**Phone-driven serving robot with a tray and a smiling head**

**Who and why**
- A small guest house wants a robot that takes a plate, a glass or a gift to seated guests. A host drives it from a phone and watches it.
- It should amuse guests as well as carry.

**Volume and maker**
- One a year.
- Maker: a small wood and sheet-plastic workshop. It has no moulds or press tools. One person assembles with hand tools.

**Carrying**
- Payload 1 kg (10 N) on a fixed tray, with at least 250 × 120 mm of flat surface.
- Tray surface 400 to 550 mm above the floor.
- A hand that presses 25 N down anywhere on the tray must not tip the robot.

**Size and mass**
- At most 350 mm wide, 450 mm long and 800 mm high, to pass between chairs and park under a counter.
- Mass 3 kg without payload.

**Driving**
- At least 0.25 m/s when loaded, and able to turn on the spot.
- Indoor level floors, with door strips up to 5 mm high.
- Stops within 0.3 m when the key is released or the link is lost.
- If it meets a wall or a shin, it stops pushing within half a second.
- A bystander can cut the drive by hand, without the phone.
- Guests must notice it coming in a dim room.

**Power and link**
- Bluetooth serial commands from the phone.
- 11.1 V nominal supply, 11 W mean draw, two hours on a charge.
- Charges from our 12.6 V, 1 A charger, which has a 5.5 × 2.5 mm barrel plug.

**Environment and care**
- A glass of water spilled on the tray must not reach live parts.
- Battery and controls can be reached without removing the tray or head.
- The smiling face looks toward the guest.

**Design reasoning**

Positions are in millimetres from the floor under the middle of the drive axle: y runs to the rear, z up.

**1. What the tray and the door strip demand**

I estimate 3.4 kg empty and 4.4 kg loaded, or 44 N at 10 N a kilogram, with the loaded centre of gravity 94 behind the axle and 288 high. Three cases size the robot:

- **Door strip.** A 100 mm wheel meets a 5 mm strip with a lever of √(50² − 45²) = 21.8 mm. At 15 N a wheel that takes 0.33 N m.
- **Press on a front tray corner.** 25 N there adds 25 × 336/289/2 + 25 × 128/230 = 28 N to the near wheel, 43 N in all.
- **Energy.** 11 W for two hours is 22 Wh.

**2. Two driven wheels ahead, one castor behind**

Two driven wheels turn the robot on the spot without steering gear. A fourth wheel could lift a driven wheel on an uneven floor. A castor in front would put the tray's front corners, where guests reach, 128 mm to the side of a single support. So the drive wheels stand in front on a 230 track, and the castor swivels 270 behind.

The rear tray corners are now the weak ones. With the castor swung the worst way, the line of support passes 54 mm from the empty robot's centre of gravity, and would pass 69 mm inside the corner of a 288 mm wide tray. A wheel would then lift at 34 × 54/69 = 27 N. That is too close to 25, so the tray's flat width is 252 mm, which brings the corners 16 mm nearer the line: 34 × 54/53 = 35 N.

**3. A body that stands behind the wheels**

The tyres leave 210 mm between them. A 200 mm body there, with 15 mm sides, has 170 mm inside. The board takes 70 of it and the strapped battery 89, which leaves 11 for the leads. Lifting the body over the tyres would raise both. I put a 240 wide body behind the wheels, on wings of the 9 mm plywood chassis.

Its front leans back 8 degrees. The feet bear from y = 68, so a press on the tray's front edge has a lever of 115 mm. An upright front at the tray's rear edge would make it 152.

Two 15 mm plywood side frames and three 18 mm pine rails carry the load. The ABS skins are 1 and 1.5 mm thick.

**4. A tray on two arms**

Posts from the nose would pierce the cover that must shed spills. Two aluminium angles, 15 × 15 × 2, run forward from the side frames instead. The corner press loads one arm with 5.3 N m at its front bolt. The drilled section has 81 mm³, so it sees 66 MPa of the 170 at which 6063-T6 yields.

The plywood tray top is 18 thick. Inside the arms it is hollowed to a 3.5 mm skin between ribs; outside them it is too narrow to hollow. A 12 mm foam board closes it and hides the arms. The tray's middle lies 29 behind the axle, between wheels and castor. The nose reaches 17.5 mm further forward than the tray and meets a wall first.

**5. Motors, and the bush that carries the wheel**

- **Torque.** Each 12 V gear motor is rated 0.35 N m, and a 1 A limit in its bridge caps it at 0.55. The strip needs 0.33, or about 0.48 with the payload at a front corner.
- **Speed.** 460 degrees a second under load gives 0.40 m/s. The firmware is to hold it to 0.3.
- **Braking.** The castor lifts at 9.81 × 94/288 = 3.2 m/s². The ramp is 0.5.
- **Bearing.** The gearbox's own bronze bush carries the wheel, whose middle is 36 mm out from the gearbox face. Steady load gives 15 × 36 = 0.54 N m. I put the bush's limit at 0.8, to be tested. The corner press gives 1.6 for a moment. Each wheel must have an outer bearing to cure that, at the price of another aligned bracket and some weight. Where that bracket can hold, and how its bearing is lined up with the bush, have still to be worked out.

**6. Ways to stop**

The robot moves only while a key is held. A lost command is noticed after 0.5 s: 0.3 × 0.5 + 0.3²/(2 × 0.5) = 0.24 m.

Bumpers or range sensors would add parts and wiring all round. I read motor current instead. Over 0.1 N m at one wheel for 0.2 s stops both. A second held key raises this to 0.35 N m for strips, ahead only. Tyres that slip below that would push on until the key is released, so both drives also stop after 0.4 s above 0.1 N m, which may rule out deep carpet.

A latching red button behind the neck breaks the motor supply directly. It is pressed downward at y = 250, ahead of the castor swivel, so the press does not push the robot over.

**7. Battery, leads and water**

Three 18650 cells in a sealed pack hold 11.1 × 2.6 = 28.9 Wh. Motors, light and logic draw 2 + 0.25 + 0.1 = 2.35 A at most, behind a 3.15 A fuse.

- The deck behind the tray hangs 6 mm over the front panel, outside it, so water runs down the front.
- Neutral-cure silicone is to close the deck's gaps round the neck, the tray arms and the sides, with foam behind it in the 13 mm wide openings under the arms. Neither is in the model yet.
- The nose cover turns up 11.5 mm behind the panel's foot and sends water to the sides.
- The pack lies 6 mm above the bay floor, over a drain and under a wide strap. The board stands on 6 mm spacers.
- Motor and light leads pass grommets. Every lead to the board ends in a keyed plug, and none crosses the pack.

**8. A face without wires**

A screen would draw on the 11 W and need leads through the neck. White discs and a crescent on a black plate smile with the power off. The printed head sits on a 56 mm PVC pipe, clamped by two screws at each end. A 168 mm light strip on the nose, 39 above the floor, announces the robot.

**Making one without moulds or press tools**

- **Plywood:** routed, with rounded inside corners for the cutter. Edge holes are drilled in jigs.
- **Pine rails, pipe and aluminium angle:** stock sections, sawn and drilled.
- **ABS skins:** laser-cut; covers, deck and strap are bent hot over forms.
- **Nose band and face plate:** routed ABS, since both have steps or pockets.
- **Motor brackets:** laser-cut 2 mm steel, bent once, zinc-plated.
- **Wheel hubs:** turned aluminium with a milled hexagon.
- **Switch plate, lower tray layer, carrier board:** laser-cut aluminium, routed foam board, and a soldered two-layer FR4 board.
- **Head shell, stop pod, cradle and neck backings:** nylon powder printing, for shapes that would otherwise need moulds.
- **Bought:** motors, wheels, castor, pack, controller, radio, button, switch, connectors.

**Assembly and service**

1. Bolt motors and castor to the chassis and screw on the base rails. Fit board and pack, unplugged.
2. Fit skirts, nose and tail covers.
3. Bolt a tray arm to each side frame, join the frames with the rails and screw them on from below. Slots under the right frame let it stand 2 mm closer or 1 mm further out, for the scatter of wood.
4. Add neck, front panel and deck, and seal the deck's gaps. Add side panels, stop button, tray, head and wheels.
5. Plug in the leads, the pack last. Close the back.

Six screws free the rear panel. The nose cover's upstand sits behind the glued front panel, so that cover comes off only after the body.

**Check against the brief**

- **Payload 1 kg:** to be tested. At a front corner it puts 22 N on one wheel: 0.79 N m against the bush's estimated 0.8.
- **Flat surface and height:** met, 252 × 142 mm at 469 mm.
- **25 N press:** missed. Tipping starts at about 35 N, which is to be tested, but a press on a front corner loads the bush to twice its estimated limit as long as the outer bearings are lacking.
- **Size:** met, 256 wide, 402 long, 683 high.
- **Mass 3 kg:** missed, about 3.4 kg, or 3.7 with the 0.3 I allow for the outer bearings and glides. Shedding 0.7 kg would make it 19% easier to pull over, so I ask the buyer: may it weigh 3.8 kg?
- **Speed, 0.3 m stop and half-second push limit:** to be tested once the firmware is written. The figures are 0.3 m/s, 0.24 m and 0.2 s. With the second key held the push lasts 0.4 s, which leaves 0.5 − 0.4 = 0.1 s in hand.
- **Turning on the spot:** met, by opposite wheel speeds.
- **5 mm strip:** to be tested. The tyre needs a friction of 0.48 at its edge. Bearings and glides put up to 1.5 N more on each wheel, so with the payload at a front corner the strip takes 23.5 × 21.8 = 0.51 N m of the 0.55 cap. From a standstill the climb lasts √(2 × 0.0218/0.5) = 0.3 s on the speed ramp, and the 0.4 s push limit must not cut it short. The torque stays above 0.35 N m until the lever has shrunk to 350/23.5 = 14.9 mm, which takes √(2 × 0.0069/0.5) = 0.17 s of the 0.2 allowed. If the drives cut out there, the firmware's level for strips must rise.
- **Hand stop:** met, independent of phone and firmware.
- **Noticed in a dim room:** to be tested.
- **Phone link:** met, by a Bluetooth serial module.
- **Two hours:** met with a new pack, 28.9/11 = 2.6 h.
- **Supply and charger:** met, 11.1 V and a 5.5 × 2.5 socket.
- **Spill:** missed as long as the light strip is bare; the rest is to be tested. The silicone in the deck's gaps must have cured before that test. Water can also run over the nose onto the bare light strip, which needs a clear sealed cover or coating first.
- **Access:** met, through the back.
- **Face:** met, it looks forward over the tray. Whether it amuses guests has to be tried with them.
- **One a year, no moulds or press tools:** met.
- **One person, hand tools:** met, every join in the assembly is screwed, glued, soldered, crimped or pushed in by hand.

Weak spots remain. With the wheels held, a level pull of 34 × 113/469 = 8 N at the tray lifts the castor. Sideways, 34 × 54/469 = 4 N can lift a wheel. Fixed glides under the nose and the wings, just clear of a 5 mm strip, must catch the robot as it leans; their reach has to be worked out and tested. The robot also touches an obstacle before it stops.

The model that follows lacks the outer bearings, the glides and the seals of deck and light strip. I hold back its release until they are in and the buyer has agreed to a mass.

design.py (build123d, millimetres) builds the pieces and their assembly, and ends with product, the parts list, where each made piece names the folder of its shop programs. Its other words: bodies: what moves as one, the first standing still; joins: how the copies of a body hold; joints: a tree, each at 0 in the pose drawn; rolls: how it runs on the floor; cables: drawn only; order: each copy with the way it comes from, and how far; show: about six seconds of the product at work; along: threaded on before the wire is fixed; carries: the load of its use; yearly: how many are made in a year; spec: the ratings, loads, sizes and flows of such a product; drives: what moves each axis; tools: tool points with their payload. Part 1 of 2:

FILE: design.py
"""Phone-driven serving robot: two driven wheels and a castor, a plywood frame in thin skins, a fixed tray and a smiling head."""
import math

from build123d import *

# The origin lies on the floor under the middle of the axle. The robot faces -y, so its left is +x.

LEFT, RIGHT = SIDES = 1, -1
UP = Align.CENTER, Align.CENTER, Align.MIN
DOWN = Align.CENTER, Align.CENTER, Align.MAX
X, Y, Z = Vector(1, 0, 0), Vector(0, 1, 0), Vector(0, 0, 1)

# Stock, and holes for screws
SKIN, FACING = 1.5, 1
SKIN_BEND = 2  # inside radius of a hot bend
RAIL, RAIL_R = 18, 3  # planed pine, eased edges
PLAY, LEAD_IN = 0.4, 0.5  # a side, round cut sheet and wood
CLEAR_2, CLEAR_3, CLEAR_35, CLEAR_4 = 2.7, 3.4, 3.8, 4.5
PILOT_2, PILOT_3, PILOT_35, PILOT_NYLON = 1.6, 2.1, 2.5, 2.3
SINK_3, SINK_35 = 6, 7  # wood screws
SINK_M3, SINK_M4 = 2.24 * 3, 2.24 * 4  # ISO 10642
DOWEL, DOWEL_SLIP, DOWEL_L = 6, 6.1, 25
FLANGE_NUT_H, SET_SCREW_L = 4.6, 6

# Wheels and hubs
WHEEL_D, WHEEL_W, TRACK = 100, 20, 230
AXLE_Z = WHEEL_D / 2
RIM_D, RIM_T, TREAD_GROOVES = 84, 2, 48
WHEEL_BOSS_D, WHEEL_BOSS_IN, WHEEL_BOSS_OUT, WHEEL_WEB = 22, 7, 3, 3
WHEEL_WINDOWS, WHEEL_WINDOW_D, WHEEL_WINDOW_R = 6, 20, 26
HEX, HEX_DEPTH, HEX_PLAY = 12, 6, 0.2  # the 12 mm hexagon drive of model wheels
HUB_D, HUB_BARREL, HUB_HEX_L, HUB_HEX_D, HUB_EDGE = 18, 22, 6.5, 13.5, 0.5
HUB_L = HUB_BARREL + HUB_HEX_L
HUB_X = TRACK / 2 - WHEEL_BOSS_IN + HEX_DEPTH - HUB_L  # the wheel screw clamps the wheel against the hub's end
HUB_BORE, HUB_BORE_L, HUB_THREAD, HUB_SET_Z = 6, 17, 4, 8.5  # reamed, slides on the 6 mm D shaft

# Gear motors and their brackets
MOTOR_X = 79  # gearbox face
GEARBOX_D, GEARBOX_L, CAN_D, CAN_L, SHAFT_OFF = 37, 24, 34.5, 30.8, 7
SHAFT_D, SHAFT_FLAT, SHAFT_L, FLAT_L, BOSS_D, BOSS_H = 5.97, 5.5, 21, 12, 12, 6
MOTOR_RING, MOTOR_THREAD, MOTOR_TAG_Y, MOTOR_TAG_L = 31, 4, 11, 6
MOTOR_HOLES = [(MOTOR_RING / 2 * math.cos(math.radians(a)), MOTOR_RING / 2 * math.sin(math.radians(a)) - SHAFT_OFF) for a in (30, 150, 210, 330)]
BRACKET_T, BRACKET_BEND, BRACKET_W, BRACKET_FOOT = 2, 2, 64, 38
BRACKET_DROP, BRACKET_TIP_W, BRACKET_SHOULDER = 42, 34, 10
BRACKET_WINDOW, BRACKET_WINDOW_BACK = (32, 20), 21.5
BRACKET_HOLES = [(side * 25, -back) for side in SIDES for back in (12, 31)]

# Base
BASE_W, BASE_BOTTOM = 172, 28
CHASSIS_T, CHASSIS_Z, CHASSIS_W = 9, 66, BASE_W - 2 * SKIN
FLOOR_Z = CHASSIS_Z + CHASSIS_T
CHASSIS_FRONT, CHASSIS_REAR, WING_FRONT = -56, 332, 68
NOSE_Y, TAIL_Y = CHASSIS_FRONT - SKIN_BEND, CHASSIS_REAR + SKIN_BEND  # inside the covers
UPSTAND_Y, UPSTAND_H, TAIL_START = 62, 13, 217  # the nose cover turns up behind the front panel, and sheds a spill ahead of the wings
BASE_RAIL_YS, BASE_RAIL_Z = (NOSE_Y + RAIL / 2, TAIL_Y - RAIL / 2), CHASSIS_Z - RAIL / 2
BASE_RAIL_SCREW_X, COVER_SCREW_X, PILOT_DEPTH = 55, 35, 13
SKIRT_EDGE_YS = 46, 226
SKIRT_SCREWS = [*[(y, BASE_RAIL_Z) for y in BASE_RAIL_YS], *[(y, CHASSIS_Z + CHASSIS_T / 2) for y in SKIRT_EDGE_YS]]
CHASSIS_WINDOWS = [((0, 1), 70, 72), *[((side * 52, 273), 46, 78) for side in SIDES]]  # middle, width, length
BAND_T, BAND_H, BAND_Z, BAND_R, BAND_POCKET_D, BAND_POCKET = 5, 25, 51, 2, 8, 2.8
STRIP_L, STRIP_H, STRIP_T, STRIP_Z, STRIP_LEDS, LED_PITCH = 168, 12, 1, 39, 12, 10
STRIP_SCREW_X = 72
STRIP_SCREWS = [(k * STRIP_SCREW_X, STRIP_Z) for k in (-1, 0, 1)]
STRIP_LEAD_X, STRIP_LEAD_HOLE = -81, 5

# Twin-wheel furniture castor, 50 mm, with a 42 mm plate
CASTOR_Y, CASTOR_H, CASTOR_TRAIL, ROLLER_D, ROLLER_W, ROLLER_PIN = 270, 70, 19, 50, 16.5, 6
CASTOR_PLATE, CASTOR_PLATE_R, CASTOR_PITCH, CASTOR_HOLE, CASTOR_T, CASTOR_W = 42, 4, 32, 5, 2, 48
RACE_D, RACE_H, KING_PIN, KING_PIN_L, HOOD_D, HOOD_SLANT = 30, 7, 8, 31.5, 56, 35
CASTOR_RECESS = CASTOR_H - CHASSIS_Z  # the plate is let into the chassis, which then stands level
CASTOR_HOLES = [(i * CASTOR_PITCH / 2, CASTOR_Y + j * CASTOR_PITCH / 2) for i in SIDES for j in SIDES]

# Tray: its middle lies behind the axle, so its load bears between wheels and castor
TRAY_W, TRAY_DEPTH, TRAY_T, TRAY_Z, TRAY_BACK, TRAY_NOSE_R = 252, 150, 18, 469, 105, 8
LOWER_T, LOWER_LIP = 12, 2
TRAY_JOINT = TRAY_Z - TRAY_T
TRAY_BOTTOM = TRAY_JOINT - LOWER_T
TRAY_RIM, TRAY_RIB, TRAY_CORNER, TRAY_POCKET, LOWER_CHANNEL = 8, 5, 6, 14.5, 8.5  # hollow inside
TRAY_ACCESS = 10  # a driver reaches the tray screws through the lower layer

# Body: it stands behind the wheels, and its front comes down to the nose cover
BODY_W, FRAME_T, BODY_BACK = 240, 15, 214
INNER_X = BODY_W / 2 - FRAME_T
FRAME_X = BODY_W / 2 - FRAME_T / 2
LEAN, DECK_SLOPE, SHOULDER_R = 8, 15, 10
DECK_CORNER_Z = TRAY_Z + (BODY_BACK - TRAY_BACK) * math.tan(math.radians(DECK_SLOPE))
WINDOW_BOTTOM, WINDOW_TOP, FRAME_RIM, WINDOW_R, RAIL_PAD_R = 106, 432, 16, 8, 17
HOUSING, HOUSING_LIP, HOUSING_PLAY, RAIL_PILOT_DEPTH = 4, 4, 0.6, 25
RAIL_HEIGHTS = 103, 262, 419
FOOT_SCREW_YS, FOOT_DOWEL_Y = (105, 189), 147
FOOT_SLOT_IN, FOOT_SLOT_OUT = 2, 1  # slots under the right frame take up the scatter of plywood and sawn rails
FRONT_BOTTOM, FRONT_TOP = 78, 441
APRON_LAP = 6  # the deck hangs over the front panel's top edge, so what seeps in behind the tray runs down outside
SIDE_BOTTOM, SIDE_INSET = 94, 4
SIDE_SCREW_ZS, SIDE_SCREW_IN, SIDE_PILOT_DEPTH = (140, 287, 433), 10, 10  # the side panels come off to bare the frame's screws
REAR_BOTTOM, REAR_TOP, REAR_SCREW_ZS, REAR_R = 136, 425, (152, 275, 412), 3
VENT_L, VENT_W, VENT_PITCH, VENT_COUNT, VENT_ZS = 30, 3, 9, 12, (175, 385)
PLATE_T, PLATE_BOTTOM, PLATE_TOP, PLATE_SCREW_ZS = 2, 77, REAR_BOTTOM - 0.5, (86, 127)

# Tray arms, top plate and neck
ARM, ARM_T, ARM_FRONT, ARM_REAR, ARM_Z = 15, 2, -26, 210, 458
ARM_BOLT_YS, ARM_BOLT_DROP, ARM_SCREW_IN = (118, 202), 9, 8.5
ARM_SCREW_X = INNER_X - ARM_SCREW_IN
TRAY_SCREW_YS, TOP_SCREW_YS, TRAY_PILOT_DEPTH = (-11, 59), (136, 184), 8
TOP_T, TOP_WINDOW, TOP_WINDOW_X = 6, (34, 76), 68
NECK_D, NECK_WALL, NECK_Y, NECK_TOP, NECK_PLAY = 56, 2.5, 169, 551, 0.8  # 56 mm waste pipe
BLOCK_W, BLOCK_T, BLOCK_SEAT, BLOCK_FACET, BLOCK_R, NECK_LEDGE_D = 96, 18, 15, 41, 6, 48
BLOCK_FRONT, BLOCK_BACK = -40, BODY_BACK - SKIN - NECK_Y  # from the neck's axis
NECK_BOTTOM = ARM_Z - BLOCK_SEAT
# Each end of the pipe sits on a ledge, and two screws squeeze its wall between the seat and a backing inside
HEAD_SCREW_ANGLES, NECK_SCREW_ANGLES = (130, 50), (310, 230)  # from behind in the head, from the front in the block
NECK_SEAT_OFF = NECK_PLAY / 2  # so each seat's play lies opposite its screws
BACKING_R, BACKING_T, BACKING_H, BACKING_ARC = NECK_D / 2 - NECK_WALL - 0.05, 7.5, 12, 114
BLOCK_SCREWS = [(side * x, y) for side in SIDES for x, y in ((39, 28), (38, -4))]
BLOCK_Z, BLOCK_CROSS_Z = ARM_Z - BLOCK_T, ARM_Z - BLOCK_SEAT / 2
DECK_LAP = 8  # inside the rear panel

# Head
HEAD_W, HEAD_H, HEAD_Z, FACE_Y = 151, 155, 605, 134
HEAD_DEPTH, HEAD_WALL, HEAD_BACK_R = 70, 1.6, 22
CROWN_R, CHEEK_R, CHEEK_UP, CHIN_R, BROW_R, JAW_R = 2600, 900, 22, 195, 29, 34
FACE_T, FACE_LIP = 3, 1.5
FACE_HOLLOW_D = 128  # in its back
SOCKET_D, SOCKET_PAD_R, SOCKET_SCREW_Z = 62, 35, 542  # screws sunk in the back of the head
EYE_D, EYE_PITCH, EYE_Z = 49, 64, 624
MOUTH_W, MOUTH_Z, MOUTH_DIP, MOUTH_DROP, MOUTH_TIP_R = 76, 584, 13, 31, 0.6

# Stop button for a 16 mm hole, behind the neck. It is pressed downward, between wheels and castor
STOP_Z, STOP_REACH = 477, 36  # its collar; from the body's back
STOP_D, STOP_HOLE, STOP_NECK_L, STOP_COLLAR, STOP_COLLAR_H, STOP_NUT_H = 16, 16.2, 9.5, 20, 5, 4
STOP_HEAD, STOP_HEAD_H, STOP_RISE, STOP_STEM, STOP_TRAVEL = 30, 14, 27, 13.1, 4
STOP_DEEP, STOP_BLOCK, STOP_TAB_PITCH, STOP_TAB_L = 28, (17.8, 8.8), 13.3, 6
POD_W, POD_H, POD_WALL, POD_TOP = 36, 50, 1.6, 2
POD_EARS, POD_EAR_T, POD_SCREW_X, POD_SCREW_Z, POD_PILOT_DEPTH = (70, 24), 4, 27, 452, 16  # two screws clamp pod and deck to the neck block
STOP_CLIP_Y, STOP_LEAD_Z, STOP_LEAD_HOLE = 204, 435, 11  # the hole passes the lead's plug

# Electrics
PACK_W, PACK_L, PACK_T, PACK_AT = 56, 70, 19, (36, 171)  # three 18650 cells side by side, and their protection board
PACK_POCKET, PACK_RECESS, POCKET_R = (53, 70.8), 3, 3.5
CRADLE_W, CRADLE_L, CRADLE_H, CRADLE_EAR, PACK_DRAIN = 57, 75, 9, 12, (44, 62)  # holds the pack 6 above the floor, over a drain
STRAP_W, STRAP_SPAN, STRAP_FOOT, STRAP_SCREW_X = 76, 59, 44, 38.5  # wide enough to roof the pack
PAD_W, PAD_L, PAD_T, PAD_SQUEEZE = 15, 40, 3, 1
SPACER_L, PCB_T = 6, 1.6
PCB_Z = FLOOR_Z + SPACER_L
BOARD_W, BOARD_L, BOARD_AT = 70, 88, (-66, 165)
BOARD_HOLES = [(i * 30.5, j * 39.5) for i in SIDES for j in SIDES]
CHASSIS_DRAINS = [(PACK_AT, *PACK_DRAIN), (BOARD_AT, 46, 66), *[((side * 47, 93), 42, 42) for side in SIDES]]  # under pack and board, and behind the upstand
PIN_PITCH = 2.54
CONTROLLER_AT, RADIO_AT, SUPPLY_AT, PANEL_AT, LIGHT_AT, STOP_AT = (-15, 18), (-30, 12), (27, -23), (15, -21), (1, -38), (21, 31)
MOTOR_PLUGS_AT = (29, 14), (29, -4)  # left, right
MOTOR_PLUG = dict(ways=2, pitch=2.5, ends=4.9, width=5.8, height=7, top=9.8)  # JST XH
LIGHT_PLUG = dict(ways=2, pitch=2, ends=3.9, width=4.5, height=6, top=8)  # JST PH
POWER_PLUG = dict(ways=2, pitch=3.96, ends=5.8, width=9.7, height=11, top=16.5)  # JST VH, shrouded
PANEL_PLUG = dict(POWER_PLUG, ways=3)
STOP_PLUG = dict(MOTOR_PLUG, ways=3)  # the middle way is empty, so no motor plug fits
GROMMETS, GROMMET_HOLE = [(side * 13, 112) for side in SIDES], 11
CLIP_Y, CLIP_D, CLIP_T, CLIP_REACH = 46, 3.2, 1.2, 9.5  # grips a motor's pair of leads
FITTING_Z, SWITCH_X, FUSE_X, SOCKET_X = 116, -66, -43, -20
SWITCH_CUT, FITTING_HOLE, FITTING_FLATS = (13, 19.4), 12.2, 11.2  # rocker 21 x 15; M12 necks with two flats
USB_WINDOW, USB_Z = (14, 10), 89


def front_y(z):
    """The frames' leaning front edge at this height."""
    return TRAY_BACK - (TRAY_BOTTOM - z) * math.tan(math.radians(LEAN))


def behind_front(z, back):
    """The point that lies so far behind the front edge, square to it."""
    return front_y(z) + back * math.cos(math.radians(LEAN)), z - back * math.sin(math.radians(LEAN))


def at(point, z_dir=Z, x_dir=None):
    return Plane(origin=point, x_dir=x_dir, z_dir=z_dir).location


def shifted(points, by):
    return [(x + by[0], y + by[1]) for x, y in points]


def radial(angle):
    return X.rotate(Axis.Z, angle)


RAILS = [behind_front(z, HOUSING_LIP + RAIL / 2) for z in RAIL_HEIGHTS]  # middle of each cross rail
BRACKET_BOLTS = [(side * (MOTOR_X + along), across) for side in SIDES for across, along in BRACKET_HOLES]
BASE_RAIL_SCREWS = [(side * BASE_RAIL_SCREW_X, y) for y in BASE_RAIL_YS for side in SIDES]
FOOT_SCREWS = [(side * FRAME_X, y) for side in SIDES for y in FOOT_SCREW_YS]
FOOT_DOWELS = [(side * FRAME_X, FOOT_DOWEL_Y) for side in SIDES]
BOARD_SCREWS = shifted(BOARD_HOLES, BOARD_AT)
STRAP_SCREWS = shifted([(side * STRAP_SCREW_X, 0) for side in SIDES], PACK_AT)
CLIP_BOLTS = [(x + math.copysign(CLIP_REACH, x), CLIP_Y) for x, _ in GROMMETS]
TRAY_SCREWS = [(side * ARM_SCREW_X, y) for side in SIDES for y in TRAY_SCREW_YS]
TOP_SCREWS = [(side * ARM_SCREW_X, y) for side in SIDES for y in TOP_SCREW_YS]
SIDE_SCREWS = [point for z in SIDE_SCREW_ZS for point in (behind_front(z, SIDE_SCREW_IN), (BODY_BACK - SIDE_SCREW_IN, z))]
NECK_CLAMPS = (BLOCK_CROSS_Z, NECK_SCREW_ANGLES), (SOCKET_SCREW_Z, HEAD_SCREW_ANGLES)
POD_SCREWS = [(side * POD_SCREW_X, POD_SCREW_Z) for side in SIDES]
REAR_SCREWS = [(side * FRAME_X, z) for side in SIDES for z in REAR_SCREW_ZS]
PLATE_SCREWS = [(side * FRAME_X, z) for side in SIDES for z in PLATE_SCREW_ZS]

# Holes drilled in a jig: mouth, direction, diameter, depth
CHASSIS_EDGE_HOLES = [((side * CHASSIS_W / 2, y, CHASSIS_T / 2), -side * X, PILOT_3, PILOT_DEPTH) for side in SIDES for y in SKIRT_EDGE_YS]
BASE_RAIL_HOLES = [
    *[((side * CHASSIS_W / 2, 0, 0), -side * X, PILOT_3, PILOT_DEPTH) for side in SIDES],
    *[((side * BASE_RAIL_SCREW_X, 0, RAIL / 2), -Z, PILOT_3, PILOT_DEPTH) for side in SIDES],
    *[((side * COVER_SCREW_X, -RAIL / 2, 0), Y, PILOT_3, PILOT_DEPTH) for side in SIDES]]
CROSS_RAIL_HOLES = [((side * (INNER_X + HOUSING), 0, 0), -side * X, PILOT_35, RAIL_PILOT_DEPTH) for side in SIDES]
FRAME_HOLES = [
    *[((y, z, 0), Z, PILOT_2, SIDE_PILOT_DEPTH) for y, z in SIDE_SCREWS],
    *[((BODY_BACK, z, FRAME_T / 2), -X, PILOT_3, PILOT_DEPTH) for z in (*PLATE_SCREW_ZS, *REAR_SCREW_ZS)],
    *[((y, FLOOR_Z, FRAME_T / 2), Y, PILOT_35, RAIL_PILOT_DEPTH) for y in FOOT_SCREW_YS],
    ((FOOT_DOWEL_Y, FLOOR_Z, FRAME_T / 2), Y, DOWEL, DOWEL_L - CHASSIS_T + 1)]
BLOCK_CROSS_HOLES = [
    *[(radial(angle) * BLOCK_FACET + Z * (BLOCK_T - BLOCK_SEAT / 2), -radial(angle), CLEAR_3, BLOCK_FACET - NECK_D / 2 + 1) for angle in NECK_SCREW_ANGLES],
    *[((x, BLOCK_BACK, z - BLOCK_Z), -Y, PILOT_35, POD_PILOT_DEPTH) for x, z in POD_SCREWS],
    ((CLIP_REACH, STOP_CLIP_Y - NECK_Y, 0), Z, PILOT_35, PILOT_DEPTH)]
NECK_HOLES = [(radial(angle) * (NECK_D / 2) + Z * (z - NECK_BOTTOM), -radial(angle), CLEAR_3, 2 * NECK_WALL) for z, angles in NECK_CLAMPS for angle in angles]

# Bent pieces: corners of the sheet's middle line as (y, z), and each bend's inside radius
BRACKET_PATH = [(-BRACKET_FOOT, -BRACKET_T / 2), (BRACKET_T / 2, -BRACKET_T / 2), (BRACKET_T / 2, -BRACKET_DROP)], [BRACKET_BEND]
NOSE_PATH = [(UPSTAND_Y, FLOOR_Z + UPSTAND_H), (UPSTAND_Y, FLOOR_Z + SKIN / 2), (NOSE_Y - SKIN / 2, FLOOR_Z + SKIN / 2), (NOSE_Y - SKIN / 2, BASE_BOTTOM)], [SKIN_BEND] * 2
TAIL_PATH = [(TAIL_START, FLOOR_Z + SKIN / 2), (TAIL_Y + SKIN / 2, FLOOR_Z + SKIN / 2), (TAIL_Y + SKIN / 2, BASE_BOTTOM)], [SKIN_BEND]
DECK_PATH = [
    (TRAY_BACK + SKIN / 2, FRONT_TOP - APRON_LAP), (TRAY_BACK + SKIN / 2, TRAY_Z - SKIN / 2 * math.tan(math.radians(45 - DECK_SLOPE / 2))),
    (BODY_BACK - SKIN / 2, DECK_CORNER_Z - SKIN / 2 * math.tan(math.radians(45 + DECK_SLOPE / 2))), (BODY_BACK - SKIN / 2, REAR_TOP - DECK_LAP)], [SKIN_BEND, SHOULDER_R - SKIN]
STRAP_TOP, STRAP_LEG = PACK_T - PACK_RECESS + PAD_T - PAD_SQUEEZE + SKIN / 2, (STRAP_SPAN + SKIN) / 2
STRAP_PATH = [(-STRAP_FOOT, SKIN / 2), (-STRAP_LEG, SKIN / 2), (-STRAP_LEG, STRAP_TOP), (STRAP_LEG, STRAP_TOP), (STRAP_LEG, SKIN / 2), (STRAP_FOOT, SKIN / 2)], [SKIN] * 4


def drill(holes):
    for mouth, way, d, depth in holes:
        with Locations(at(mouth, way)):
            Cylinder(d / 2, depth, align=UP, mode=Mode.SUBTRACT)


def through(points, d):
    with Locations(*points):
        Hole(d / 2)


def countersink(points, z, d, sink, way=Z):
    with Locations(*[at((x, y, z), way) for x, y in points]):
        CounterSinkHole(d / 2, sink / 2, counter_sink_angle=90)


def bent_section(path, thickness):
    corners, radii = path
    with BuildSketch(Plane.YZ) as section:
        with BuildLine():
            FilletPolyline(*corners, radius=[r + thickness / 2 for r in radii])
        trace(line_width=thickness)
    return section.sketch


# ---------------------------------------------------------------- base

def foot_holes(ys, d):
    """Round under the left frame, slotted under the right one."""
    with BuildSketch() as holes:
        with Locations(*[(LEFT * FRAME_X, y) for y in ys]):
            Circle(d / 2)
        with Locations(*[(RIGHT * (FRAME_X + (FOOT_SLOT_OUT - FOOT_SLOT_IN) / 2), y) for y in ys]):
            SlotCenterToCenter(FOOT_SLOT_IN + FOOT_SLOT_OUT, d)
    return holes.sketch


def make_chassis():
    with BuildPart() as chassis:
        with BuildSketch() as plan:
            with Locations((0, (CHASSIS_FRONT + CHASSIS_REAR) / 2)):
                Rectangle(CHASSIS_W, CHASSIS_REAR - CHASSIS_FRONT)
            with Locations((0, (WING_FRONT + BODY_BACK) / 2)):  # wings under the side frames
                Rectangle(BODY_W, BODY_BACK - WING_FRONT)
            fillet(plan.vertices().filter_by(lambda v: abs(v.X) < INNER_X and CHASSIS_FRONT < v.Y < CHASSIS_REAR), 3.5)
            for middle, width, length in CHASSIS_WINDOWS + CHASSIS_DRAINS:
                with Locations(middle):
                    RectangleRounded(width, length, WINDOW_R, mode=Mode.SUBTRACT)
        extrude(amount=CHASSIS_T)
        extrude(foot_holes([FOOT_DOWEL_Y], DOWEL_SLIP), amount=CHASSIS_T, mode=Mode.SUBTRACT)
        chamfer(chassis.edges(Select.LAST).group_by(Axis.Z)[-1], LEAD_IN)
        extrude(foot_holes(FOOT_SCREW_YS, CLEAR_35), amount=CHASSIS_T, mode=Mode.SUBTRACT)
        with BuildSketch(), Locations((0, CASTOR_Y)):
            RectangleRounded(CASTOR_PLATE + 2 * PLAY, CASTOR_PLATE + 2 * PLAY, CASTOR_PLATE_R)
        extrude(amount=CASTOR_RECESS, mode=Mode.SUBTRACT)
        countersink(BRACKET_BOLTS + CLIP_BOLTS + CASTOR_HOLES, CHASSIS_T, CLEAR_4, SINK_M4)
        countersink(BASE_RAIL_SCREWS, CHASSIS_T, CLEAR_3, SINK_3)
        through(BOARD_SCREWS + STRAP_SCREWS, PILOT_3)
        through(GROMMETS, GROMMET_HOLE)
        drill(CHASSIS_EDGE_HOLES)
    return chassis.part


def rail(length, holes):
    with BuildPart() as batten:
        with BuildSketch(Plane.YZ):
            RectangleRounded(RAIL, RAIL, RAIL_R)
        extrude(amount=length / 2, both=True)
        drill(holes)
    return batten.part


def make_base_rail():
    return rail(CHASSIS_W, BASE_RAIL_HOLES)


def make_motor_bracket():
    with BuildPart() as bracket:
        extrude(bent_section(BRACKET_PATH, BRACKET_T), amount=BRACKET_W / 2, both=True)
        with BuildSketch(Plane.XZ) as web:
            half, tip = BRACKET_W / 2, BRACKET_TIP_W / 2
            Polygon((-half, 0), (-half, -BRACKET_SHOULDER), (-tip, -BRACKET_DROP), (tip, -BRACKET_DROP), (half, -BRACKET_SHOULDER), (half, 0), align=None)
            fillet(web.vertices().group_by(Axis.Y)[0], 6)
        extrude(amount=BRACKET_FOOT, both=True, mode=Mode.INTERSECT)
        fillet(bracket.edges().filter_by(Axis.Z).group_by(Axis.Y)[0], 4)
        through(BRACKET_HOLES, CLEAR_4)
        with BuildSketch(), Locations((0, -BRACKET_WINDOW_BACK)):
            RectangleRounded(*BRACKET_WINDOW, 4)
        extrude(amount=-BRACKET_T, mode=Mode.SUBTRACT)
        with BuildSketch(Plane.XZ):  # the face of a 37 mm gear motor
            with Locations((0, AXLE_Z - CHASSIS_Z)):
                Circle(BOSS_D / 2 + 0.25)
                with Locations(*MOTOR_HOLES):
                    Circle(CLEAR_3 / 2)
        extrude(amount=-BRACKET_T, mode=Mode.SUBTRACT)
    return bracket.part


def make_wheel_hub():
    with BuildPart() as hub:
        Cylinder(HUB_D / 2, HUB_BARREL, align=UP)
        chamfer(hub.edges().filter_by(GeomType.CIRCLE), HUB_EDGE)
        Cylinder(HUB_HEX_D / 2, HUB_L, align=UP)
        chamfer(hub.edges().group_by(Axis.Z)[-1], HUB_EDGE)
        with BuildSketch(Plane.XY.offset(HUB_BARREL)):
            Circle(HUB_D / 2)
            RegularPolygon((HEX - HEX_PLAY) / 2, 6, major_radius=False, mode=Mode.SUBTRACT)
        extrude(amount=HUB_HEX_L, mode=Mode.SUBTRACT)
        with BuildSketch(Plane.XZ):  # shaft bore with its lead-in, the drill's point, and the wheel screw's thread
            r, m = HUB_BORE / 2, HUB_THREAD / 2
            Polygon((0, 0), (r + HUB_EDGE, 0), (r, HUB_EDGE), (r, HUB_BORE_L), (m, HUB_BORE_L + (r - m) * math.tan(math.radians(31))), (m, HUB_L), (0, HUB_L), align=None)
        revolve(axis=Axis.Z, mode=Mode.SUBTRACT)
        drill([((0, HUB_D / 2, HUB_SET_Z), -Y, HUB_THREAD, HUB_D / 2)])
    return hub.part


def make_side_skirt():
    with BuildPart() as skirt:
        with BuildSketch() as side:
            with Locations(((NOSE_Y + TAIL_Y) / 2, (BASE_BOTTOM + FLOOR_Z) / 2)):
                Rectangle(TAIL_Y - NOSE_Y, FLOOR_Z - BASE_BOTTOM)
            fillet(side.vertices().group_by(Axis.Y)[-1], SKIN_BEND)
            with Locations(((WING_FRONT + BODY_BACK) / 2, FLOOR_Z)):  # notch for the wing
                Rectangle(BODY_BACK - WING_FRONT + 7, 2 * (CHASSIS_T + PLAY), mode=Mode.SUBTRACT)
        extrude(amount=SKIN)
        through([(0, AXLE_Z)], HUB_D + 4)
        through(SKIRT_SCREWS, CLEAR_3)
    return skirt.part


def cover_holes(y):
    return [((side * COVER_SCREW_X, y - SKIN, BASE_RAIL_Z), Y, CLEAR_3, 2 * SKIN) for side in SIDES]


def make_nose_cover():
    with BuildPart() as cover:
        extrude(bent_section(NOSE_PATH, SKIN), amount=BASE_W / 2, both=True)
        drill(cover_holes(NOSE_Y))
        drill([((x, NOSE_Y, z), -Y, CLEAR_4, SKIN) for x, z in STRIP_SCREWS])
        drill([((STRIP_LEAD_X, NOSE_Y, STRIP_Z), -Y, STRIP_LEAD_HOLE, SKIN)])
    return cover.part


def make_tail_cover():
    with BuildPart() as cover:
        extrude(bent_section(TAIL_PATH, SKIN), amount=BASE_W / 2, both=True)
        drill(cover_holes(TAIL_Y))
    return cover.part


def make_nose_band():
    with BuildPart() as band:
        with BuildSketch():
            RectangleRounded(BASE_W, BAND_H, BAND_R + 1)
        extrude(amount=BAND_T)
        fillet(band.faces().sort_by(Axis.Z)[-1].edges(), BAND_R)
        drill([((side * COVER_SCREW_X, BASE_RAIL_Z - BAND_Z - BAND_H / 2, 0), Z, BAND_POCKET_D, BAND_POCKET) for side in SIDES])  # over the cover's screw heads
    return band.part


def make_cell_cradle():
    with BuildPart() as cradle:
        with BuildSketch():
            RectangleRounded(CRADLE_W, CRADLE_L, POCKET_R + 2)
            SlotCenterToCenter(2 * STRAP_SCREW_X, CRADLE_EAR)  # ears under the strap's feet
            RectangleRounded(*PACK_DRAIN, WINDOW_R, mode=Mode.SUBTRACT)
        extrude(amount=CRADLE_H)
        with BuildSketch(Plane.XY.offset(CRADLE_H)):
            RectangleRounded(*PACK_POCKET, POCKET_R)
        extrude(amount=-PACK_RECESS, mode=Mode.SUBTRACT)
        chamfer(cradle.faces().sort_by(Axis.Z)[-1].inner_wires().edges(), LEAD_IN)
        through([(side * STRAP_SCREW_X, 0) for side in SIDES], CLEAR_3)
    return cradle.part


def make_cell_strap():
    with BuildPart() as strap:
        extrude(bent_section(STRAP_PATH, SKIN), amount=STRAP_W / 2, both=True)
        through([(0, side * STRAP_SCREW_X) for side in SIDES], CLEAR_3)
    return strap.part


def make_carrier_board():
    with BuildPart() as board:
        with BuildSketch():
            Rectangle(BOARD_W, BOARD_L)
        extrude(amount=PCB_T)
        through(BOARD_HOLES, 3.2)
        for place, plug in (SUPPLY_AT, POWER_PLUG), (PANEL_AT, PANEL_PLUG):  # the power sockets' pins, and the peg that keys them
            with Locations(place):
                with GridLocations(0, plug["pitch"], 1, plug["ways"]):
                    Hole(1.7 / 2)
                through([(3.4, (plug["ways"] - 1) * plug["pitch"] / 2 + 1.5)], 1.4)
    return board.part


# ---------------------------------------------------------------- body

def body_profile(bottom):
    """The body from the side, as (y, z)."""
    with BuildSketch() as profile:
        Polygon((front_y(bottom), bottom), (BODY_BACK, bottom), (BODY_BACK, DECK_CORNER_Z), (TRAY_BACK, TRAY_Z), (TRAY_BACK, TRAY_BOTTOM), align=None)
        fillet(profile.vertices().sort_by(Axis.Y)[-1], SHOULDER_R)
    return profile.sketch


def side_frame(side):
    """The outer face lies on z = 0."""
    with BuildPart() as frame:
        extrude(body_profile(FLOOR_Z), amount=FRAME_T)
        with BuildSketch() as window:
            low, high, back = WINDOW_BOTTOM, WINDOW_TOP, BODY_BACK - FRAME_RIM
            Polygon((front_y(low) + FRAME_RIM, low), (back, low), (back, high), (front_y(high) + FRAME_RIM, high), align=None)
            with Locations(*[Location(middle, 180) for middle in RAILS]):
                Circle(RAIL_PAD_R, mode=Mode.SUBTRACT)
            fillet(window.vertices(), WINDOW_R)
        extrude(amount=FRAME_T, mode=Mode.SUBTRACT)
        with BuildSketch(Plane.XY.offset(FRAME_T)):  # housings for the cross rails
            with Locations(*[Location(middle, -LEAN) for middle in RAILS]):
                RectangleRounded(RAIL + HOUSING_PLAY, RAIL + HOUSING_PLAY, RAIL_R + HOUSING_PLAY / 2)
        extrude(amount=-HOUSING, mode=Mode.SUBTRACT)
        chamfer(frame.edges(Select.LAST).group_by(Axis.Z)[-1], LEAD_IN)
        countersink(RAILS, 0, CLEAR_35, SINK_35, -Z)
        countersink([(y, ARM_Z - ARM_BOLT_DROP) for y in ARM_BOLT_YS], 0, CLEAR_4, SINK_M4, -Z)
        drill(FRAME_HOLES)
        if side == LEFT:
            mirror(about=Plane.XY, mode=Mode.REPLACE)
    return frame.part


def make_left_frame():
    return side_frame(LEFT)


def make_right_frame():
    return side_frame(RIGHT)


def make_cross_rail():
    return rail(2 * (INNER_X + HOUSING), CROSS_RAIL_HOLES)


def make_front_panel():
    with BuildPart() as panel:
        with BuildSketch():
            Rectangle(2 * (INNER_X - PLAY), (FRONT_TOP - FRONT_BOTTOM) / math.cos(math.radians(LEAN)), align=(Align.CENTER, Align.MIN))
        extrude(amount=SKIN)
    return panel.part


def make_side_panel():
    with BuildPart() as panel:
        with BuildSketch():
            add(body_profile(SIDE_BOTTOM - SIDE_INSET))
            offset(amount=-SIDE_INSET, kind=Kind.INTERSECTION)
        extrude(amount=FACING)
        through(SIDE_SCREWS, CLEAR_2)
    return panel.part


def make_rear_panel():
    with BuildPart() as panel:
        with BuildSketch():
            with Locations((0, (REAR_BOTTOM + REAR_TOP) / 2)):
                RectangleRounded(BODY_W, REAR_TOP - REAR_BOTTOM, REAR_R)
            with Locations(*[(0, z) for z in VENT_ZS]), GridLocations(VENT_PITCH, 0, VENT_COUNT, 1):
                SlotOverall(VENT_L, VENT_W, rotation=90, mode=Mode.SUBTRACT)
        extrude(amount=SKIN)
        through(REAR_SCREWS, CLEAR_3)
    return panel.part


def make_switch_plate():
    with BuildPart() as plate:
        with BuildSketch():
            with Locations((0, (PLATE_BOTTOM + PLATE_TOP) / 2)):
                RectangleRounded(BODY_W, PLATE_TOP - PLATE_BOTTOM, REAR_R)
            with Locations((SWITCH_X, FITTING_Z)):
                Rectangle(*SWITCH_CUT, mode=Mode.SUBTRACT)
            with Locations((BOARD_AT[0] + CONTROLLER_AT[0], USB_Z)):  # passes a mini USB plug to the controller
                RectangleRounded(*USB_WINDOW, 2, mode=Mode.SUBTRACT)
        extrude(amount=PLATE_T)
        with BuildSketch():
            with Locations((FUSE_X, FITTING_Z), (SOCKET_X, FITTING_Z)):
                Circle(FITTING_HOLE / 2)
            with Locations((0, FITTING_Z)):
                Rectangle(BODY_W, FITTING_FLATS, mode=Mode.INTERSECT)
        extrude(amount=PLATE_T, mode=Mode.SUBTRACT)
        through(PLATE_SCREWS, CLEAR_3)
    return plate.part


def make_shoulder_deck():
    slope = math.radians(DECK_SLOPE)
    middle = 0, NECK_Y, TRAY_Z + (NECK_Y - TRAY_BACK) * math.tan(slope) - SKIN / 2 / math.cos(slope)
    width = NECK_D + NECK_PLAY + PLAY
    with BuildPart() as deck:
        extrude(bent_section(DECK_PATH, SKIN), amount=INNER_X - PLAY, both=True)
        with BuildSketch(Plane(middle, X, Z.rotate(Axis.X, DECK_SLOPE))):
            SlotOverall(width / math.cos(slope) + SKIN * math.tan(slope), width, rotation=90)
        extrude(amount=SKIN, both=True, mode=Mode.SUBTRACT)
        with BuildSketch(Plane.XZ.offset(-TRAY_BACK)), Locations(*[(side * INNER_X, ARM_Z) for side in SIDES]):  # the apron hangs between the tray arms
            Rectangle(2 * (ARM + PLAY), 2 * ARM_Z, align=(Align.CENTER, Align.MAX))
        extrude(amount=-SKIN, mode=Mode.SUBTRACT)
        drill([((x, BODY_BACK, z), -Y, CLEAR_35, SKIN) for x, z in POD_SCREWS])
        drill([((0, BODY_BACK, STOP_LEAD_Z), -Y, STOP_LEAD_HOLE, SKIN)])
    return deck.part


def pod_plan(inset):
    """Round about the button, and open toward the body."""
    with BuildSketch() as plan:
        Circle(POD_W / 2 - inset)
        Rectangle(POD_W - 2 * inset, STOP_REACH, align=(Align.CENTER, Align.MAX))
    return plan.sketch


def make_stop_pod():
    """The button's collar sits on the origin."""
    ears = Plane.XZ.offset(STOP_REACH).shift_origin((0, -STOP_REACH, POD_SCREW_Z - STOP_Z))
    with BuildPart() as pod:
        extrude(pod_plan(0), amount=-POD_H)
        with BuildSketch(ears):
            RectangleRounded(*POD_EARS, REAR_R)
        extrude(amount=-POD_EAR_T)
        fillet(pod.edges().filter_by(Axis.Z).filter_by_position(Axis.Y, POD_EAR_T - STOP_REACH, 1 + POD_EAR_T - STOP_REACH).filter_by_position(Axis.X, -POD_W / 2, POD_W / 2), 2)
        fillet(pod.faces().filter_by(Plane.XY).sort_by(Axis.Z)[-1].edges().sort_by(Axis.Y)[1:], 1)
        extrude(Pos(Z=-POD_TOP) * pod_plan(POD_WALL), amount=POD_TOP + POD_WALL - POD_H, mode=Mode.SUBTRACT)
        drill([((0, 0, 0), -Z, STOP_HOLE + 0.2, POD_TOP)])
        drill([((x, -STOP_REACH, z - STOP_Z), Y, CLEAR_35, POD_EAR_T) for x, z in POD_SCREWS])
    return pod.part


# ---------------------------------------------------------------- tray

def tray_arm_holes(side):
    """On the right arm the leg along x lies on top; on the left one it lies against the frame."""
    holes = [*[((ARM_SCREW_IN, 0, y), Y, CLEAR_3, ARM_T) for y in (*TRAY_SCREW_YS, *TOP_SCREW_YS)],
             *[((0, ARM_BOLT_DROP, y), X, CLEAR_4, ARM_T) for y in ARM_BOLT_YS]]
    return holes if side == RIGHT else [((y, x, z), X + Y - way, d, depth) for (x, y, z), way, d, depth in holes]


def tray_arm(side):
    with BuildPart() as arm:
        with BuildSketch(Plane.XY.offset(ARM_FRONT)):
            Rectangle(ARM, ARM_T, align=Align.MIN)
            Rectangle(ARM_T, ARM, align=Align.MIN)
        extrude(amount=ARM_REAR - ARM_FRONT)
        drill(tray_arm_holes(side))
    return arm.part


def make_left_tray_arm():
    return tray_arm(LEFT)


def make_right_tray_arm():
    return tray_arm(RIGHT)


def tray_channels():
    """Room for the arms, open to the rear."""
    front, rear = ARM_FRONT - TRAY_CORNER, TRAY_BACK + 2 * TRAY_CORNER
    with BuildSketch() as channels:
        with Locations(*[(side * (INNER_X - ARM / 2), (front + rear) / 2) for side in SIDES]):
            RectangleRounded(ARM + 2 * PLAY, rear - front, TRAY_CORNER)
    return channels.sketch


def tray_pockets():
    """Inside the arms only: the strips outside them are too narrow to hollow."""
    a, b = TRAY_RIB / 2, INNER_X - ARM - TRAY_RIB
    with BuildSketch() as pockets:
        with Locations(*[(side * (a + b) / 2, TRAY_BACK - TRAY_DEPTH / 2) for side in SIDES]):
            RectangleRounded(b - a, TRAY_DEPTH - 2 * TRAY_RIM, TRAY_CORNER)
    return pockets.sketch


def make_tray_top():
    with BuildPart() as top:
        with Locations((0, TRAY_BACK - TRAY_DEPTH / 2)):
            Box(TRAY_W, TRAY_DEPTH, TRAY_T, align=UP)
        fillet(top.edges().filter_by(Axis.X).group_by(Axis.Z)[-1].sort_by(Axis.Y)[0], TRAY_NOSE_R)
        extrude(tray_pockets(), amount=TRAY_POCKET, mode=Mode.SUBTRACT)
        extrude(tray_channels(), amount=ARM_Z - TRAY_JOINT, mode=Mode.SUBTRACT)
        drill([((x, y, ARM_Z - TRAY_JOINT), Z, PILOT_3, TRAY_PILOT_DEPTH) for x, y in TRAY_SCREWS])
    return top.part


def make_lower_tray():
    with BuildPart() as lower:
        with Locations((0, TRAY_BACK - (TRAY_DEPTH + LOWER_LIP) / 2)):
            Box(TRAY_W + 2 * LOWER_LIP, TRAY_DEPTH + LOWER_LIP, LOWER_T, align=DOWN)
        fillet(lower.edges().filter_by(Axis.Z), LOWER_LIP)
        extrude(tray_channels(), amount=-LOWER_CHANNEL, mode=Mode.SUBTRACT)
        through(TRAY_SCREWS, TRAY_ACCESS)
    return lower.part


# ---------------------------------------------------------------- neck and head

def make_top_plate():
    with BuildPart() as plate:
        with Locations((0, (TRAY_BACK + BODY_BACK) / 2)):
            Box(2 * (INNER_X - PLAY), BODY_BACK - TRAY_BACK - 2 * SKIN, TOP_T, align=UP)
        through([(0, NECK_Y)], NECK_D + NECK_PLAY)
        chamfer(plate.edges().filter_by(GeomType.CIRCLE).sort_by(Axis.Z)[-1], LEAD_IN)
        with BuildSketch(), Locations(*[(side * TOP_WINDOW_X, (TRAY_BACK + BODY_BACK) / 2) for side in SIDES]):
            RectangleRounded(*TOP_WINDOW, WINDOW_R)
        extrude(amount=TOP_T, mode=Mode.SUBTRACT)
        countersink(TOP_SCREWS, TOP_T, CLEAR_3, SINK_M3)
        countersink(shifted(BLOCK_SCREWS, (0, NECK_Y)), TOP_T, CLEAR_3, SINK_3)
    return plate.part


def make_neck_block():
    with BuildPart() as block:
        with BuildSketch() as plan:
            with Locations((0, (BLOCK_FRONT + BLOCK_BACK) / 2)):
                Rectangle(BLOCK_W, BLOCK_BACK - BLOCK_FRONT)
            with Locations(*[Location(radial(angle) * BLOCK_FACET, angle) for angle in NECK_SCREW_ANGLES]):  # facets under the screws' heads
                Rectangle(BLOCK_W, BLOCK_W, align=(Align.MIN, Align.CENTER), mode=Mode.SUBTRACT)
            fillet(plan.vertices(), BLOCK_R)
        extrude(amount=BLOCK_T)
        with Locations((0, NECK_SEAT_OFF, BLOCK_T)):
            CounterBoreHole(NECK_LEDGE_D / 2, (NECK_D + NECK_PLAY) / 2, BLOCK_SEAT)
        chamfer(block.faces().sort_by(Axis.Z)[-1].inner_wires().edges(), LEAD_IN)
        through(BLOCK_SCREWS, PILOT_3)
        drill(BLOCK_CROSS_HOLES)
    return block.part


def make_neck():
    with BuildPart() as neck:
        with BuildSketch():
            Circle(NECK_D / 2)
            Circle(NECK_D / 2 - NECK_WALL, mode=Mode.SUBTRACT)
        extrude(amount=NECK_TOP - NECK_BOTTOM)
        drill(NECK_HOLES)
    return neck.part


def make_neck_backing():
    with BuildPart() as backing:
        with BuildSketch(Plane.XZ.rotated((0, 0, 90 - BACKING_ARC / 2))), Locations((BACKING_R - BACKING_T / 2, 0)):
            RectangleRounded(BACKING_T, BACKING_H, LEAD_IN)
        revolve(axis=Axis.Z, revolution_arc=BACKING_ARC)
        drill([(radial(angle) * (NECK_D / 2), -radial(angle), PILOT_NYLON, 2 * BACKING_T) for angle in HEAD_SCREW_ANGLES])
    return backing.part


def head_outline(inset=0):
    """A square with swelling sides and a round chin."""
    with BuildSketch() as outline:
        with Locations((0, CHIN_R - HEAD_H / 2)):
            Circle(CHIN_R - inset)
        with Locations((0, HEAD_H / 2 - CROWN_R)):
            Circle(CROWN_R - inset, mode=Mode.INTERSECT)
        for side in SIDES:
            with Locations(Location((side * (HEAD_W / 2 - CHEEK_R), CHEEK_UP), 90)):
                Circle(CHEEK_R - inset, mode=Mode.INTERSECT)
        fillet(outline.vertices().group_by(Axis.Y)[-1], BROW_R - inset)
        fillet(outline.vertices().group_by(Axis.Y)[0], JAW_R - inset)
    return outline.sketch


def head_form(inset):
    """The face lies on z = 0 and looks to +z."""
    with BuildPart() as form:
        with BuildSketch(Plane.XY.offset(-FACE_LIP)):
            add(head_outline(inset))
        extrude(amount=FACE_LIP + inset - HEAD_DEPTH)
        fillet(form.faces().sort_by(Axis.Z)[0].edges(), HEAD_BACK_R - inset)
    return form.part


def make_head_shell():
    neck = Plane((0, NECK_TOP - HEAD_Z, FACE_Y - NECK_Y), X, Y)  # on the neck's upper end
    seat = Pos(Z=NECK_SEAT_OFF) * neck.location
    pads = [neck.location * at(radial(angle) * SOCKET_PAD_R + Z * (SOCKET_SCREW_Z - NECK_TOP), radial(angle)) for angle in HEAD_SCREW_ANGLES]
    with BuildPart() as shell:
        add(head_form(0))
        add(head_form(HEAD_WALL), mode=Mode.SUBTRACT)
        with BuildPart():  # socket for the neck
            with Locations(neck.offset(3)):
                Cylinder(SOCKET_D / 2, HEAD_H / 4, align=DOWN)
            with Locations(*pads):
                Cylinder(5.5, 30)
            add(head_form(HEAD_WALL / 2), mode=Mode.INTERSECT)
        with Locations(seat):
            Cylinder((NECK_D + NECK_PLAY) / 2, HEAD_H / 4, align=DOWN, mode=Mode.SUBTRACT)
            Cylinder(NECK_LEDGE_D / 2, 8, mode=Mode.SUBTRACT)
            with Locations((0, 0, HEAD_Z - HEAD_H / 2 - NECK_TOP)):
                Cone((NECK_D + NECK_PLAY) / 2 + LEAD_IN, (NECK_D + NECK_PLAY) / 2, 3, align=UP, mode=Mode.SUBTRACT)
        with Locations(*pads):
            Cylinder(CLEAR_3 / 2, 9, align=DOWN, mode=Mode.SUBTRACT)
            Cylinder(7 / 2, 20, align=UP, mode=Mode.SUBTRACT)
    return shell.part


def make_face_plate():
    with BuildPart() as face:
        extrude(head_outline(), amount=FACE_LIP, dir=-Z)
        extrude(head_outline(HEAD_WALL + PLAY), amount=FACE_T, dir=-Z)  # spigot
        chamfer(face.faces().sort_by(Axis.Z)[0].edges(), LEAD_IN)
        drill([((0, 0, -FACE_T), Z, FACE_HOLLOW_D, FACE_T - FACE_LIP)])
    return face.part


def make_eye():
    with BuildPart() as eye:
        Cylinder(EYE_D / 2, FACING, align=UP)
    return eye.part


def make_mouth():
    with BuildPart() as mouth:
        with BuildSketch() as smile:
            with BuildLine():
                for sag in MOUTH_DIP, MOUTH_DROP:
                    ThreePointArc((-MOUTH_W / 2, 0), (0, -sag), (MOUTH_W / 2, 0))
            make_face()
            fillet(smile.vertices(), MOUTH_TIP_R)
        extrude(amount=FACING)
    return mouth.part


# ---------------------------------------------------------------- bought drive parts

def make_gear_motor():
    end = -GEARBOX_L - CAN_L
    with BuildPart() as motor:
        with Locations((0, -SHAFT_OFF)):
            Cylinder(GEARBOX_D / 2, 3, align=DOWN)
            Cylinder(GEARBOX_D / 2 - 0.3, GEARBOX_L, align=DOWN)
            Cylinder(CAN_D / 2, -end, align=DOWN)
            with PolarLocations(MOTOR_RING / 2, 6, 30):
                Cylinder(1.5, MOTOR_THREAD, align=DOWN, mode=Mode.SUBTRACT)  # screws enter 3 at most: the gears lie behind
        fillet(motor.edges().filter_by(GeomType.CIRCLE).group_by(Axis.Z)[0], 2)
        Cylinder(BOSS_D / 2, BOSS_H, align=UP)  # holds the bronze bush that carries the wheel
        Cylinder(SHAFT_D / 2 + 0.03, 2 * BOSS_H, mode=Mode.SUBTRACT)
        with Locations((0, -SHAFT_OFF, end)):
            Cylinder(5, 2.5, align=DOWN)  # rear bearing
            with GridLocations(2 * MOTOR_TAG_Y, 0, 2, 1):
                Box(0.5, 3, MOTOR_TAG_L, align=DOWN)
    return motor.part


def make_motor_shaft():
    with BuildPart() as shaft:
        with Locations((0, 0, SHAFT_L)):
            Cylinder(SHAFT_D / 2, SHAFT_L + BOSS_H - 0.1, align=DOWN)
        chamfer(shaft.edges().group_by(Axis.Z)[-1], 0.5)
        with Locations((0, SHAFT_FLAT, SHAFT_L)):
            Box(SHAFT_D, SHAFT_D, FLAT_L, align=DOWN, mode=Mode.SUBTRACT)
    return shaft.part

def make_wheel_centre():
    with BuildPart() as centre:
        with BuildSketch():
            Circle(RIM_D / 2)
            Circle(RIM_D / 2 - RIM_T, mode=Mode.SUBTRACT)
        extrude(amount=WHEEL_W / 2 - 1, both=True)
        with BuildSketch():
            Circle(RIM_D / 2 - RIM_T / 2)
            with PolarLocations(WHEEL_WINDOW_R, WHEEL_WINDOWS):
                Circle(WHEEL_WINDOW_D / 2, mode=Mode.SUBTRACT)
        extrude(amount=WHEEL_WEB / 2, both=True)
        with Locations((0, 0, -WHEEL_BOSS_IN)):
            Cylinder(WHEEL_BOSS_D / 2, WHEEL_BOSS_IN + WHEEL_BOSS_OUT, align=UP)
        with BuildSketch(Plane.XY.offset(-WHEEL_BOSS_IN)):
            RegularPolygon(HEX / 2, 6, major_radius=False)
        extrude(amount=HEX_DEPTH, mode=Mode.SUBTRACT)
        Hole(CLEAR_4 / 2)
    return centre.part


def make_tyre():
    with BuildPart() as tyre:
        Cylinder(WHEEL_D / 2, WHEEL_W)
        fillet(tyre.edges().filter_by(GeomType.CIRCLE), 3.5)
        Hole(RIM_D / 2)
        with PolarLocations(WHEEL_D / 2, TREAD_GROOVES, 180 / TREAD_GROOVES):
            Box(1.6, 1.4, WHEEL_W, mode=Mode.SUBTRACT)
    return tyre.part


FORK_GAP = CASTOR_W - 2 * ROLLER_W
ROLLER_AXLE = at((CASTOR_TRAIL, 0, ROLLER_D / 2 - CASTOR_H), Y)


def make_castor_plate():
    with BuildPart() as plate:
        with BuildSketch():
            RectangleRounded(CASTOR_PLATE, CASTOR_PLATE, CASTOR_PLATE_R)
            with GridLocations(CASTOR_PITCH, CASTOR_PITCH, 2, 2):
                Circle(CASTOR_HOLE / 2, mode=Mode.SUBTRACT)
        extrude(amount=-CASTOR_T)
        Cylinder(RACE_D / 2, CASTOR_T + RACE_H, align=DOWN)  # ball race
        Cylinder(KING_PIN / 2, KING_PIN_L, align=DOWN)
    return plate.part


def make_castor_fork():
    axle = ROLLER_AXLE.position
    with BuildPart() as fork:
        with BuildSketch(Plane.XZ), Locations((axle.X, axle.Z)):  # hood
            Circle(HOOD_D / 2)
            Rectangle(2 * HOOD_D, HOOD_D, rotation=HOOD_SLANT, align=(Align.CENTER, Align.MAX), mode=Mode.SUBTRACT)
        extrude(amount=CASTOR_W / 2 - 0.5, both=True)
        fillet(fork.edges().filter_by(GeomType.CIRCLE), 1.5)
        with Locations((0, 0, -CASTOR_T - RACE_H - 0.2)):  # boss on the king pin
            Cylinder(FORK_GAP / 2 + 1.5, ROLLER_D / 2, align=DOWN)
        with Locations(ROLLER_AXLE):
            Cylinder(0.3 * ROLLER_D, FORK_GAP)
            with Locations(*[(0, 0, side * (FORK_GAP + ROLLER_W) / 2) for side in SIDES]):
                Cylinder(ROLLER_D / 2 + 1, ROLLER_W, mode=Mode.SUBTRACT)
            Cylinder(ROLLER_PIN / 2, CASTOR_W - 8)
        Cylinder(KING_PIN / 2 + 0.1, KING_PIN_L + 0.2, align=DOWN, mode=Mode.SUBTRACT)
    return fork.part


def make_castor_roller():
    outer = ROLLER_AXLE * Pos(Z=CASTOR_W / 2)
    with BuildPart() as roller:
        with Locations(outer):
            Cylinder(ROLLER_D / 2, ROLLER_W - 0.3, align=DOWN)
        fillet(roller.edges().filter_by(GeomType.CIRCLE), 2.5)
        with BuildSketch(outer):
            Circle(0.36 * ROLLER_D)
            Circle(ROLLER_PIN, mode=Mode.SUBTRACT)
        extrude(amount=-1.5, mode=Mode.SUBTRACT)
        with Locations(ROLLER_AXLE):
            Cylinder(ROLLER_PIN / 2 + 0.1, CASTOR_W - 7.8, mode=Mode.SUBTRACT)
    return roller.part


# ---------------------------------------------------------------- bought electrics

def make_battery_pack():
    with BuildPart() as pack:
        with BuildSketch(Plane.XZ):
            SlotOverall(PACK_W, PACK_T)
        extrude(amount=PACK_L / 2, both=True)
        fillet(pack.faces().filter_by(Axis.Y).edges(), 1)
    return pack.part


def make_strap_pad():
    with BuildPart() as pad:
        Box(PAD_W, PAD_L, PAD_T, align=DOWN)
    return pad.part


def make_radio_module():
    with BuildPart() as radio:
        Box(PIN_PITCH, 6 * PIN_PITCH, PIN_PITCH, align=UP)
        with Locations(((PIN_PITCH + PCB_T) / 2, 0)):
            Box(PCB_T, 16, 38, align=UP)
        with Locations((PIN_PITCH / 2 - 0.5, 0, 10)):
            Box(1, 13, 27, align=UP)  # radio board with its printed aerial
            with Locations((-1, 0, 3), (-1, 0, 12)):
                Box(1, 8, 7, align=UP)
    return radio.part


def make_controller_module():
    with BuildPart() as module:
        with GridLocations(6 * PIN_PITCH, 0, 2, 1):
            Box(PIN_PITCH, 15 * PIN_PITCH, PIN_PITCH, align=UP)
        with Locations((0, 0, PIN_PITCH)):
            Box(17.8, 43.2, PCB_T, align=UP)
        with Locations((0, 0, PIN_PITCH + PCB_T)):
            with Locations((0, 18.5)):
                Box(7.7, 9, 4, align=UP)  # mini USB socket
            with Locations(Location((0, 3), 45)):
                Box(7, 7, 1, align=UP)  # ATmega328P
            with Locations((0, -7)):
                Box(4, 3, 2, align=UP)  # reset button
        with Locations((0, 20, PIN_PITCH + PCB_T + 2)):
            Box(6.9, 6, 3.1, mode=Mode.SUBTRACT)
    return module.part


def keyed_socket(ways, pitch, ends, width, height, top):
    length = (ways - 1) * pitch + ends
    with BuildPart() as socket:
        Box(width, length, height, align=UP)
        with Locations((0, 0, 2)):
            Box(width - 1.6, length - 1.6, height, align=UP, mode=Mode.SUBTRACT)
            with Locations((width / 2, 0)):
                Box(2, 1.4, height, align=UP, mode=Mode.SUBTRACT)
    return socket.part


def keyed_plug(ways, pitch, ends, width, height, top):
    with BuildPart() as plug, Locations((0, 0, 2)):
        Box(width - 1.7, (ways - 1) * pitch + ends - 1.7, top - 2, align=UP)
        with Locations((width / 2 - 0.6, 0)):
            Box(1.2, 1.2, top - 2, align=UP)  # key
    return plug.part


def make_motor_socket():
    return keyed_socket(**MOTOR_PLUG)


def make_motor_plug():
    return keyed_plug(**MOTOR_PLUG)


def make_light_socket():
    return keyed_socket(**LIGHT_PLUG)


def make_light_plug():
    return keyed_plug(**LIGHT_PLUG)


def make_power_socket():
    return keyed_socket(**POWER_PLUG)


def make_power_plug():
    return keyed_plug(**POWER_PLUG)


def make_panel_socket():
    return keyed_socket(**PANEL_PLUG)


def make_panel_plug():
    return keyed_plug(**PANEL_PLUG)


def make_stop_socket():
    return keyed_socket(**STOP_PLUG)


def make_stop_plug():
    return keyed_plug(**STOP_PLUG)


def make_light_strip():
    with BuildPart() as strip:
        Box(STRIP_L, STRIP_H, STRIP_T, align=UP)
        through([(x, 0) for x, _ in STRIP_SCREWS], CLEAR_4)
    return strip.part


def make_strip_leds():
    with BuildPart() as leds, GridLocations(STRIP_SCREW_X, 0, 2, 1):
        with GridLocations(LED_PITCH, 0, STRIP_LEDS // 2, 1):
            Box(5, 5, 1.6, align=UP)
            drill([((0, 0, 1.6), -Z, 4, 0.3)])
        with GridLocations(2 * LED_PITCH, 0, 2, 1):
            Box(1.6, 3.2, 0.6, align=UP)  # one resistor for three LEDs
    return leds.part


SWITCH_DEPTH, SWITCH_TAB_L, SWITCH_TABS = 12.5, 7.5, (0, 7)


def make_switch_housing():
    width, length = SWITCH_CUT[0] - 0.3, SWITCH_CUT[1] - 0.5
    with BuildPart() as housing:
        with BuildSketch():
            RectangleRounded(21, 15, 1)
        extrude(amount=2)
        chamfer(housing.faces().sort_by(Axis.Z)[-1].edges(), 0.5)
        Box(length, width, SWITCH_DEPTH, align=DOWN)
        with BuildSketch(Plane.XZ):  # snap wedges
            Polygon((length / 2, -PLATE_T), (length / 2, -8), (length / 2 + 0.7, -PLATE_T - 0.4), (length / 2 + 0.3, -PLATE_T), align=None)
            mirror(about=Plane.YZ)
        extrude(amount=3, both=True)
        with Locations((0, 0, -4.6)):
            Box(16.9, 11.3, 8, align=UP, mode=Mode.SUBTRACT)
        with Locations(*[(x, 0, -SWITCH_DEPTH) for x in SWITCH_TABS]):
            Box(0.8, 4.8, SWITCH_TAB_L, align=DOWN)
    return housing.part


def make_switch_rocker():
    with BuildPart() as rocker:
        with BuildSketch(Plane.XZ):
            Polygon((-8, -1), (8, -1), (8, 2.3), (0, 2.3), (-7.5, 5), align=None)
        extrude(amount=11.3 / 2, both=True)
    return rocker.part


def make_stop_body():
    with BuildPart() as body:
        Cylinder(STOP_COLLAR / 2, STOP_COLLAR_H, align=UP)
        fillet(body.edges().group_by(Axis.Z)[-1], 1.2)
        Cylinder(STOP_D / 2, STOP_NECK_L, align=DOWN)
        drill([((0, 0, STOP_COLLAR_H), -Z, STOP_STEM + 0.3, STOP_TRAVEL + 1)])  # the head's stem slides here
    return body.part


def make_stop_head():
    with BuildPart() as head:
        with Locations((0, 0, STOP_RISE)):
            Cylinder(STOP_HEAD / 2, STOP_HEAD_H, align=DOWN)
            fillet(head.edges().group_by(Axis.Z)[-1], STOP_HEAD_H / 2)
            fillet(head.edges().group_by(Axis.Z)[0], 1.5)
            Cylinder(STOP_STEM / 2, STOP_RISE - STOP_COLLAR_H + 0.8, align=DOWN)
    return head.part
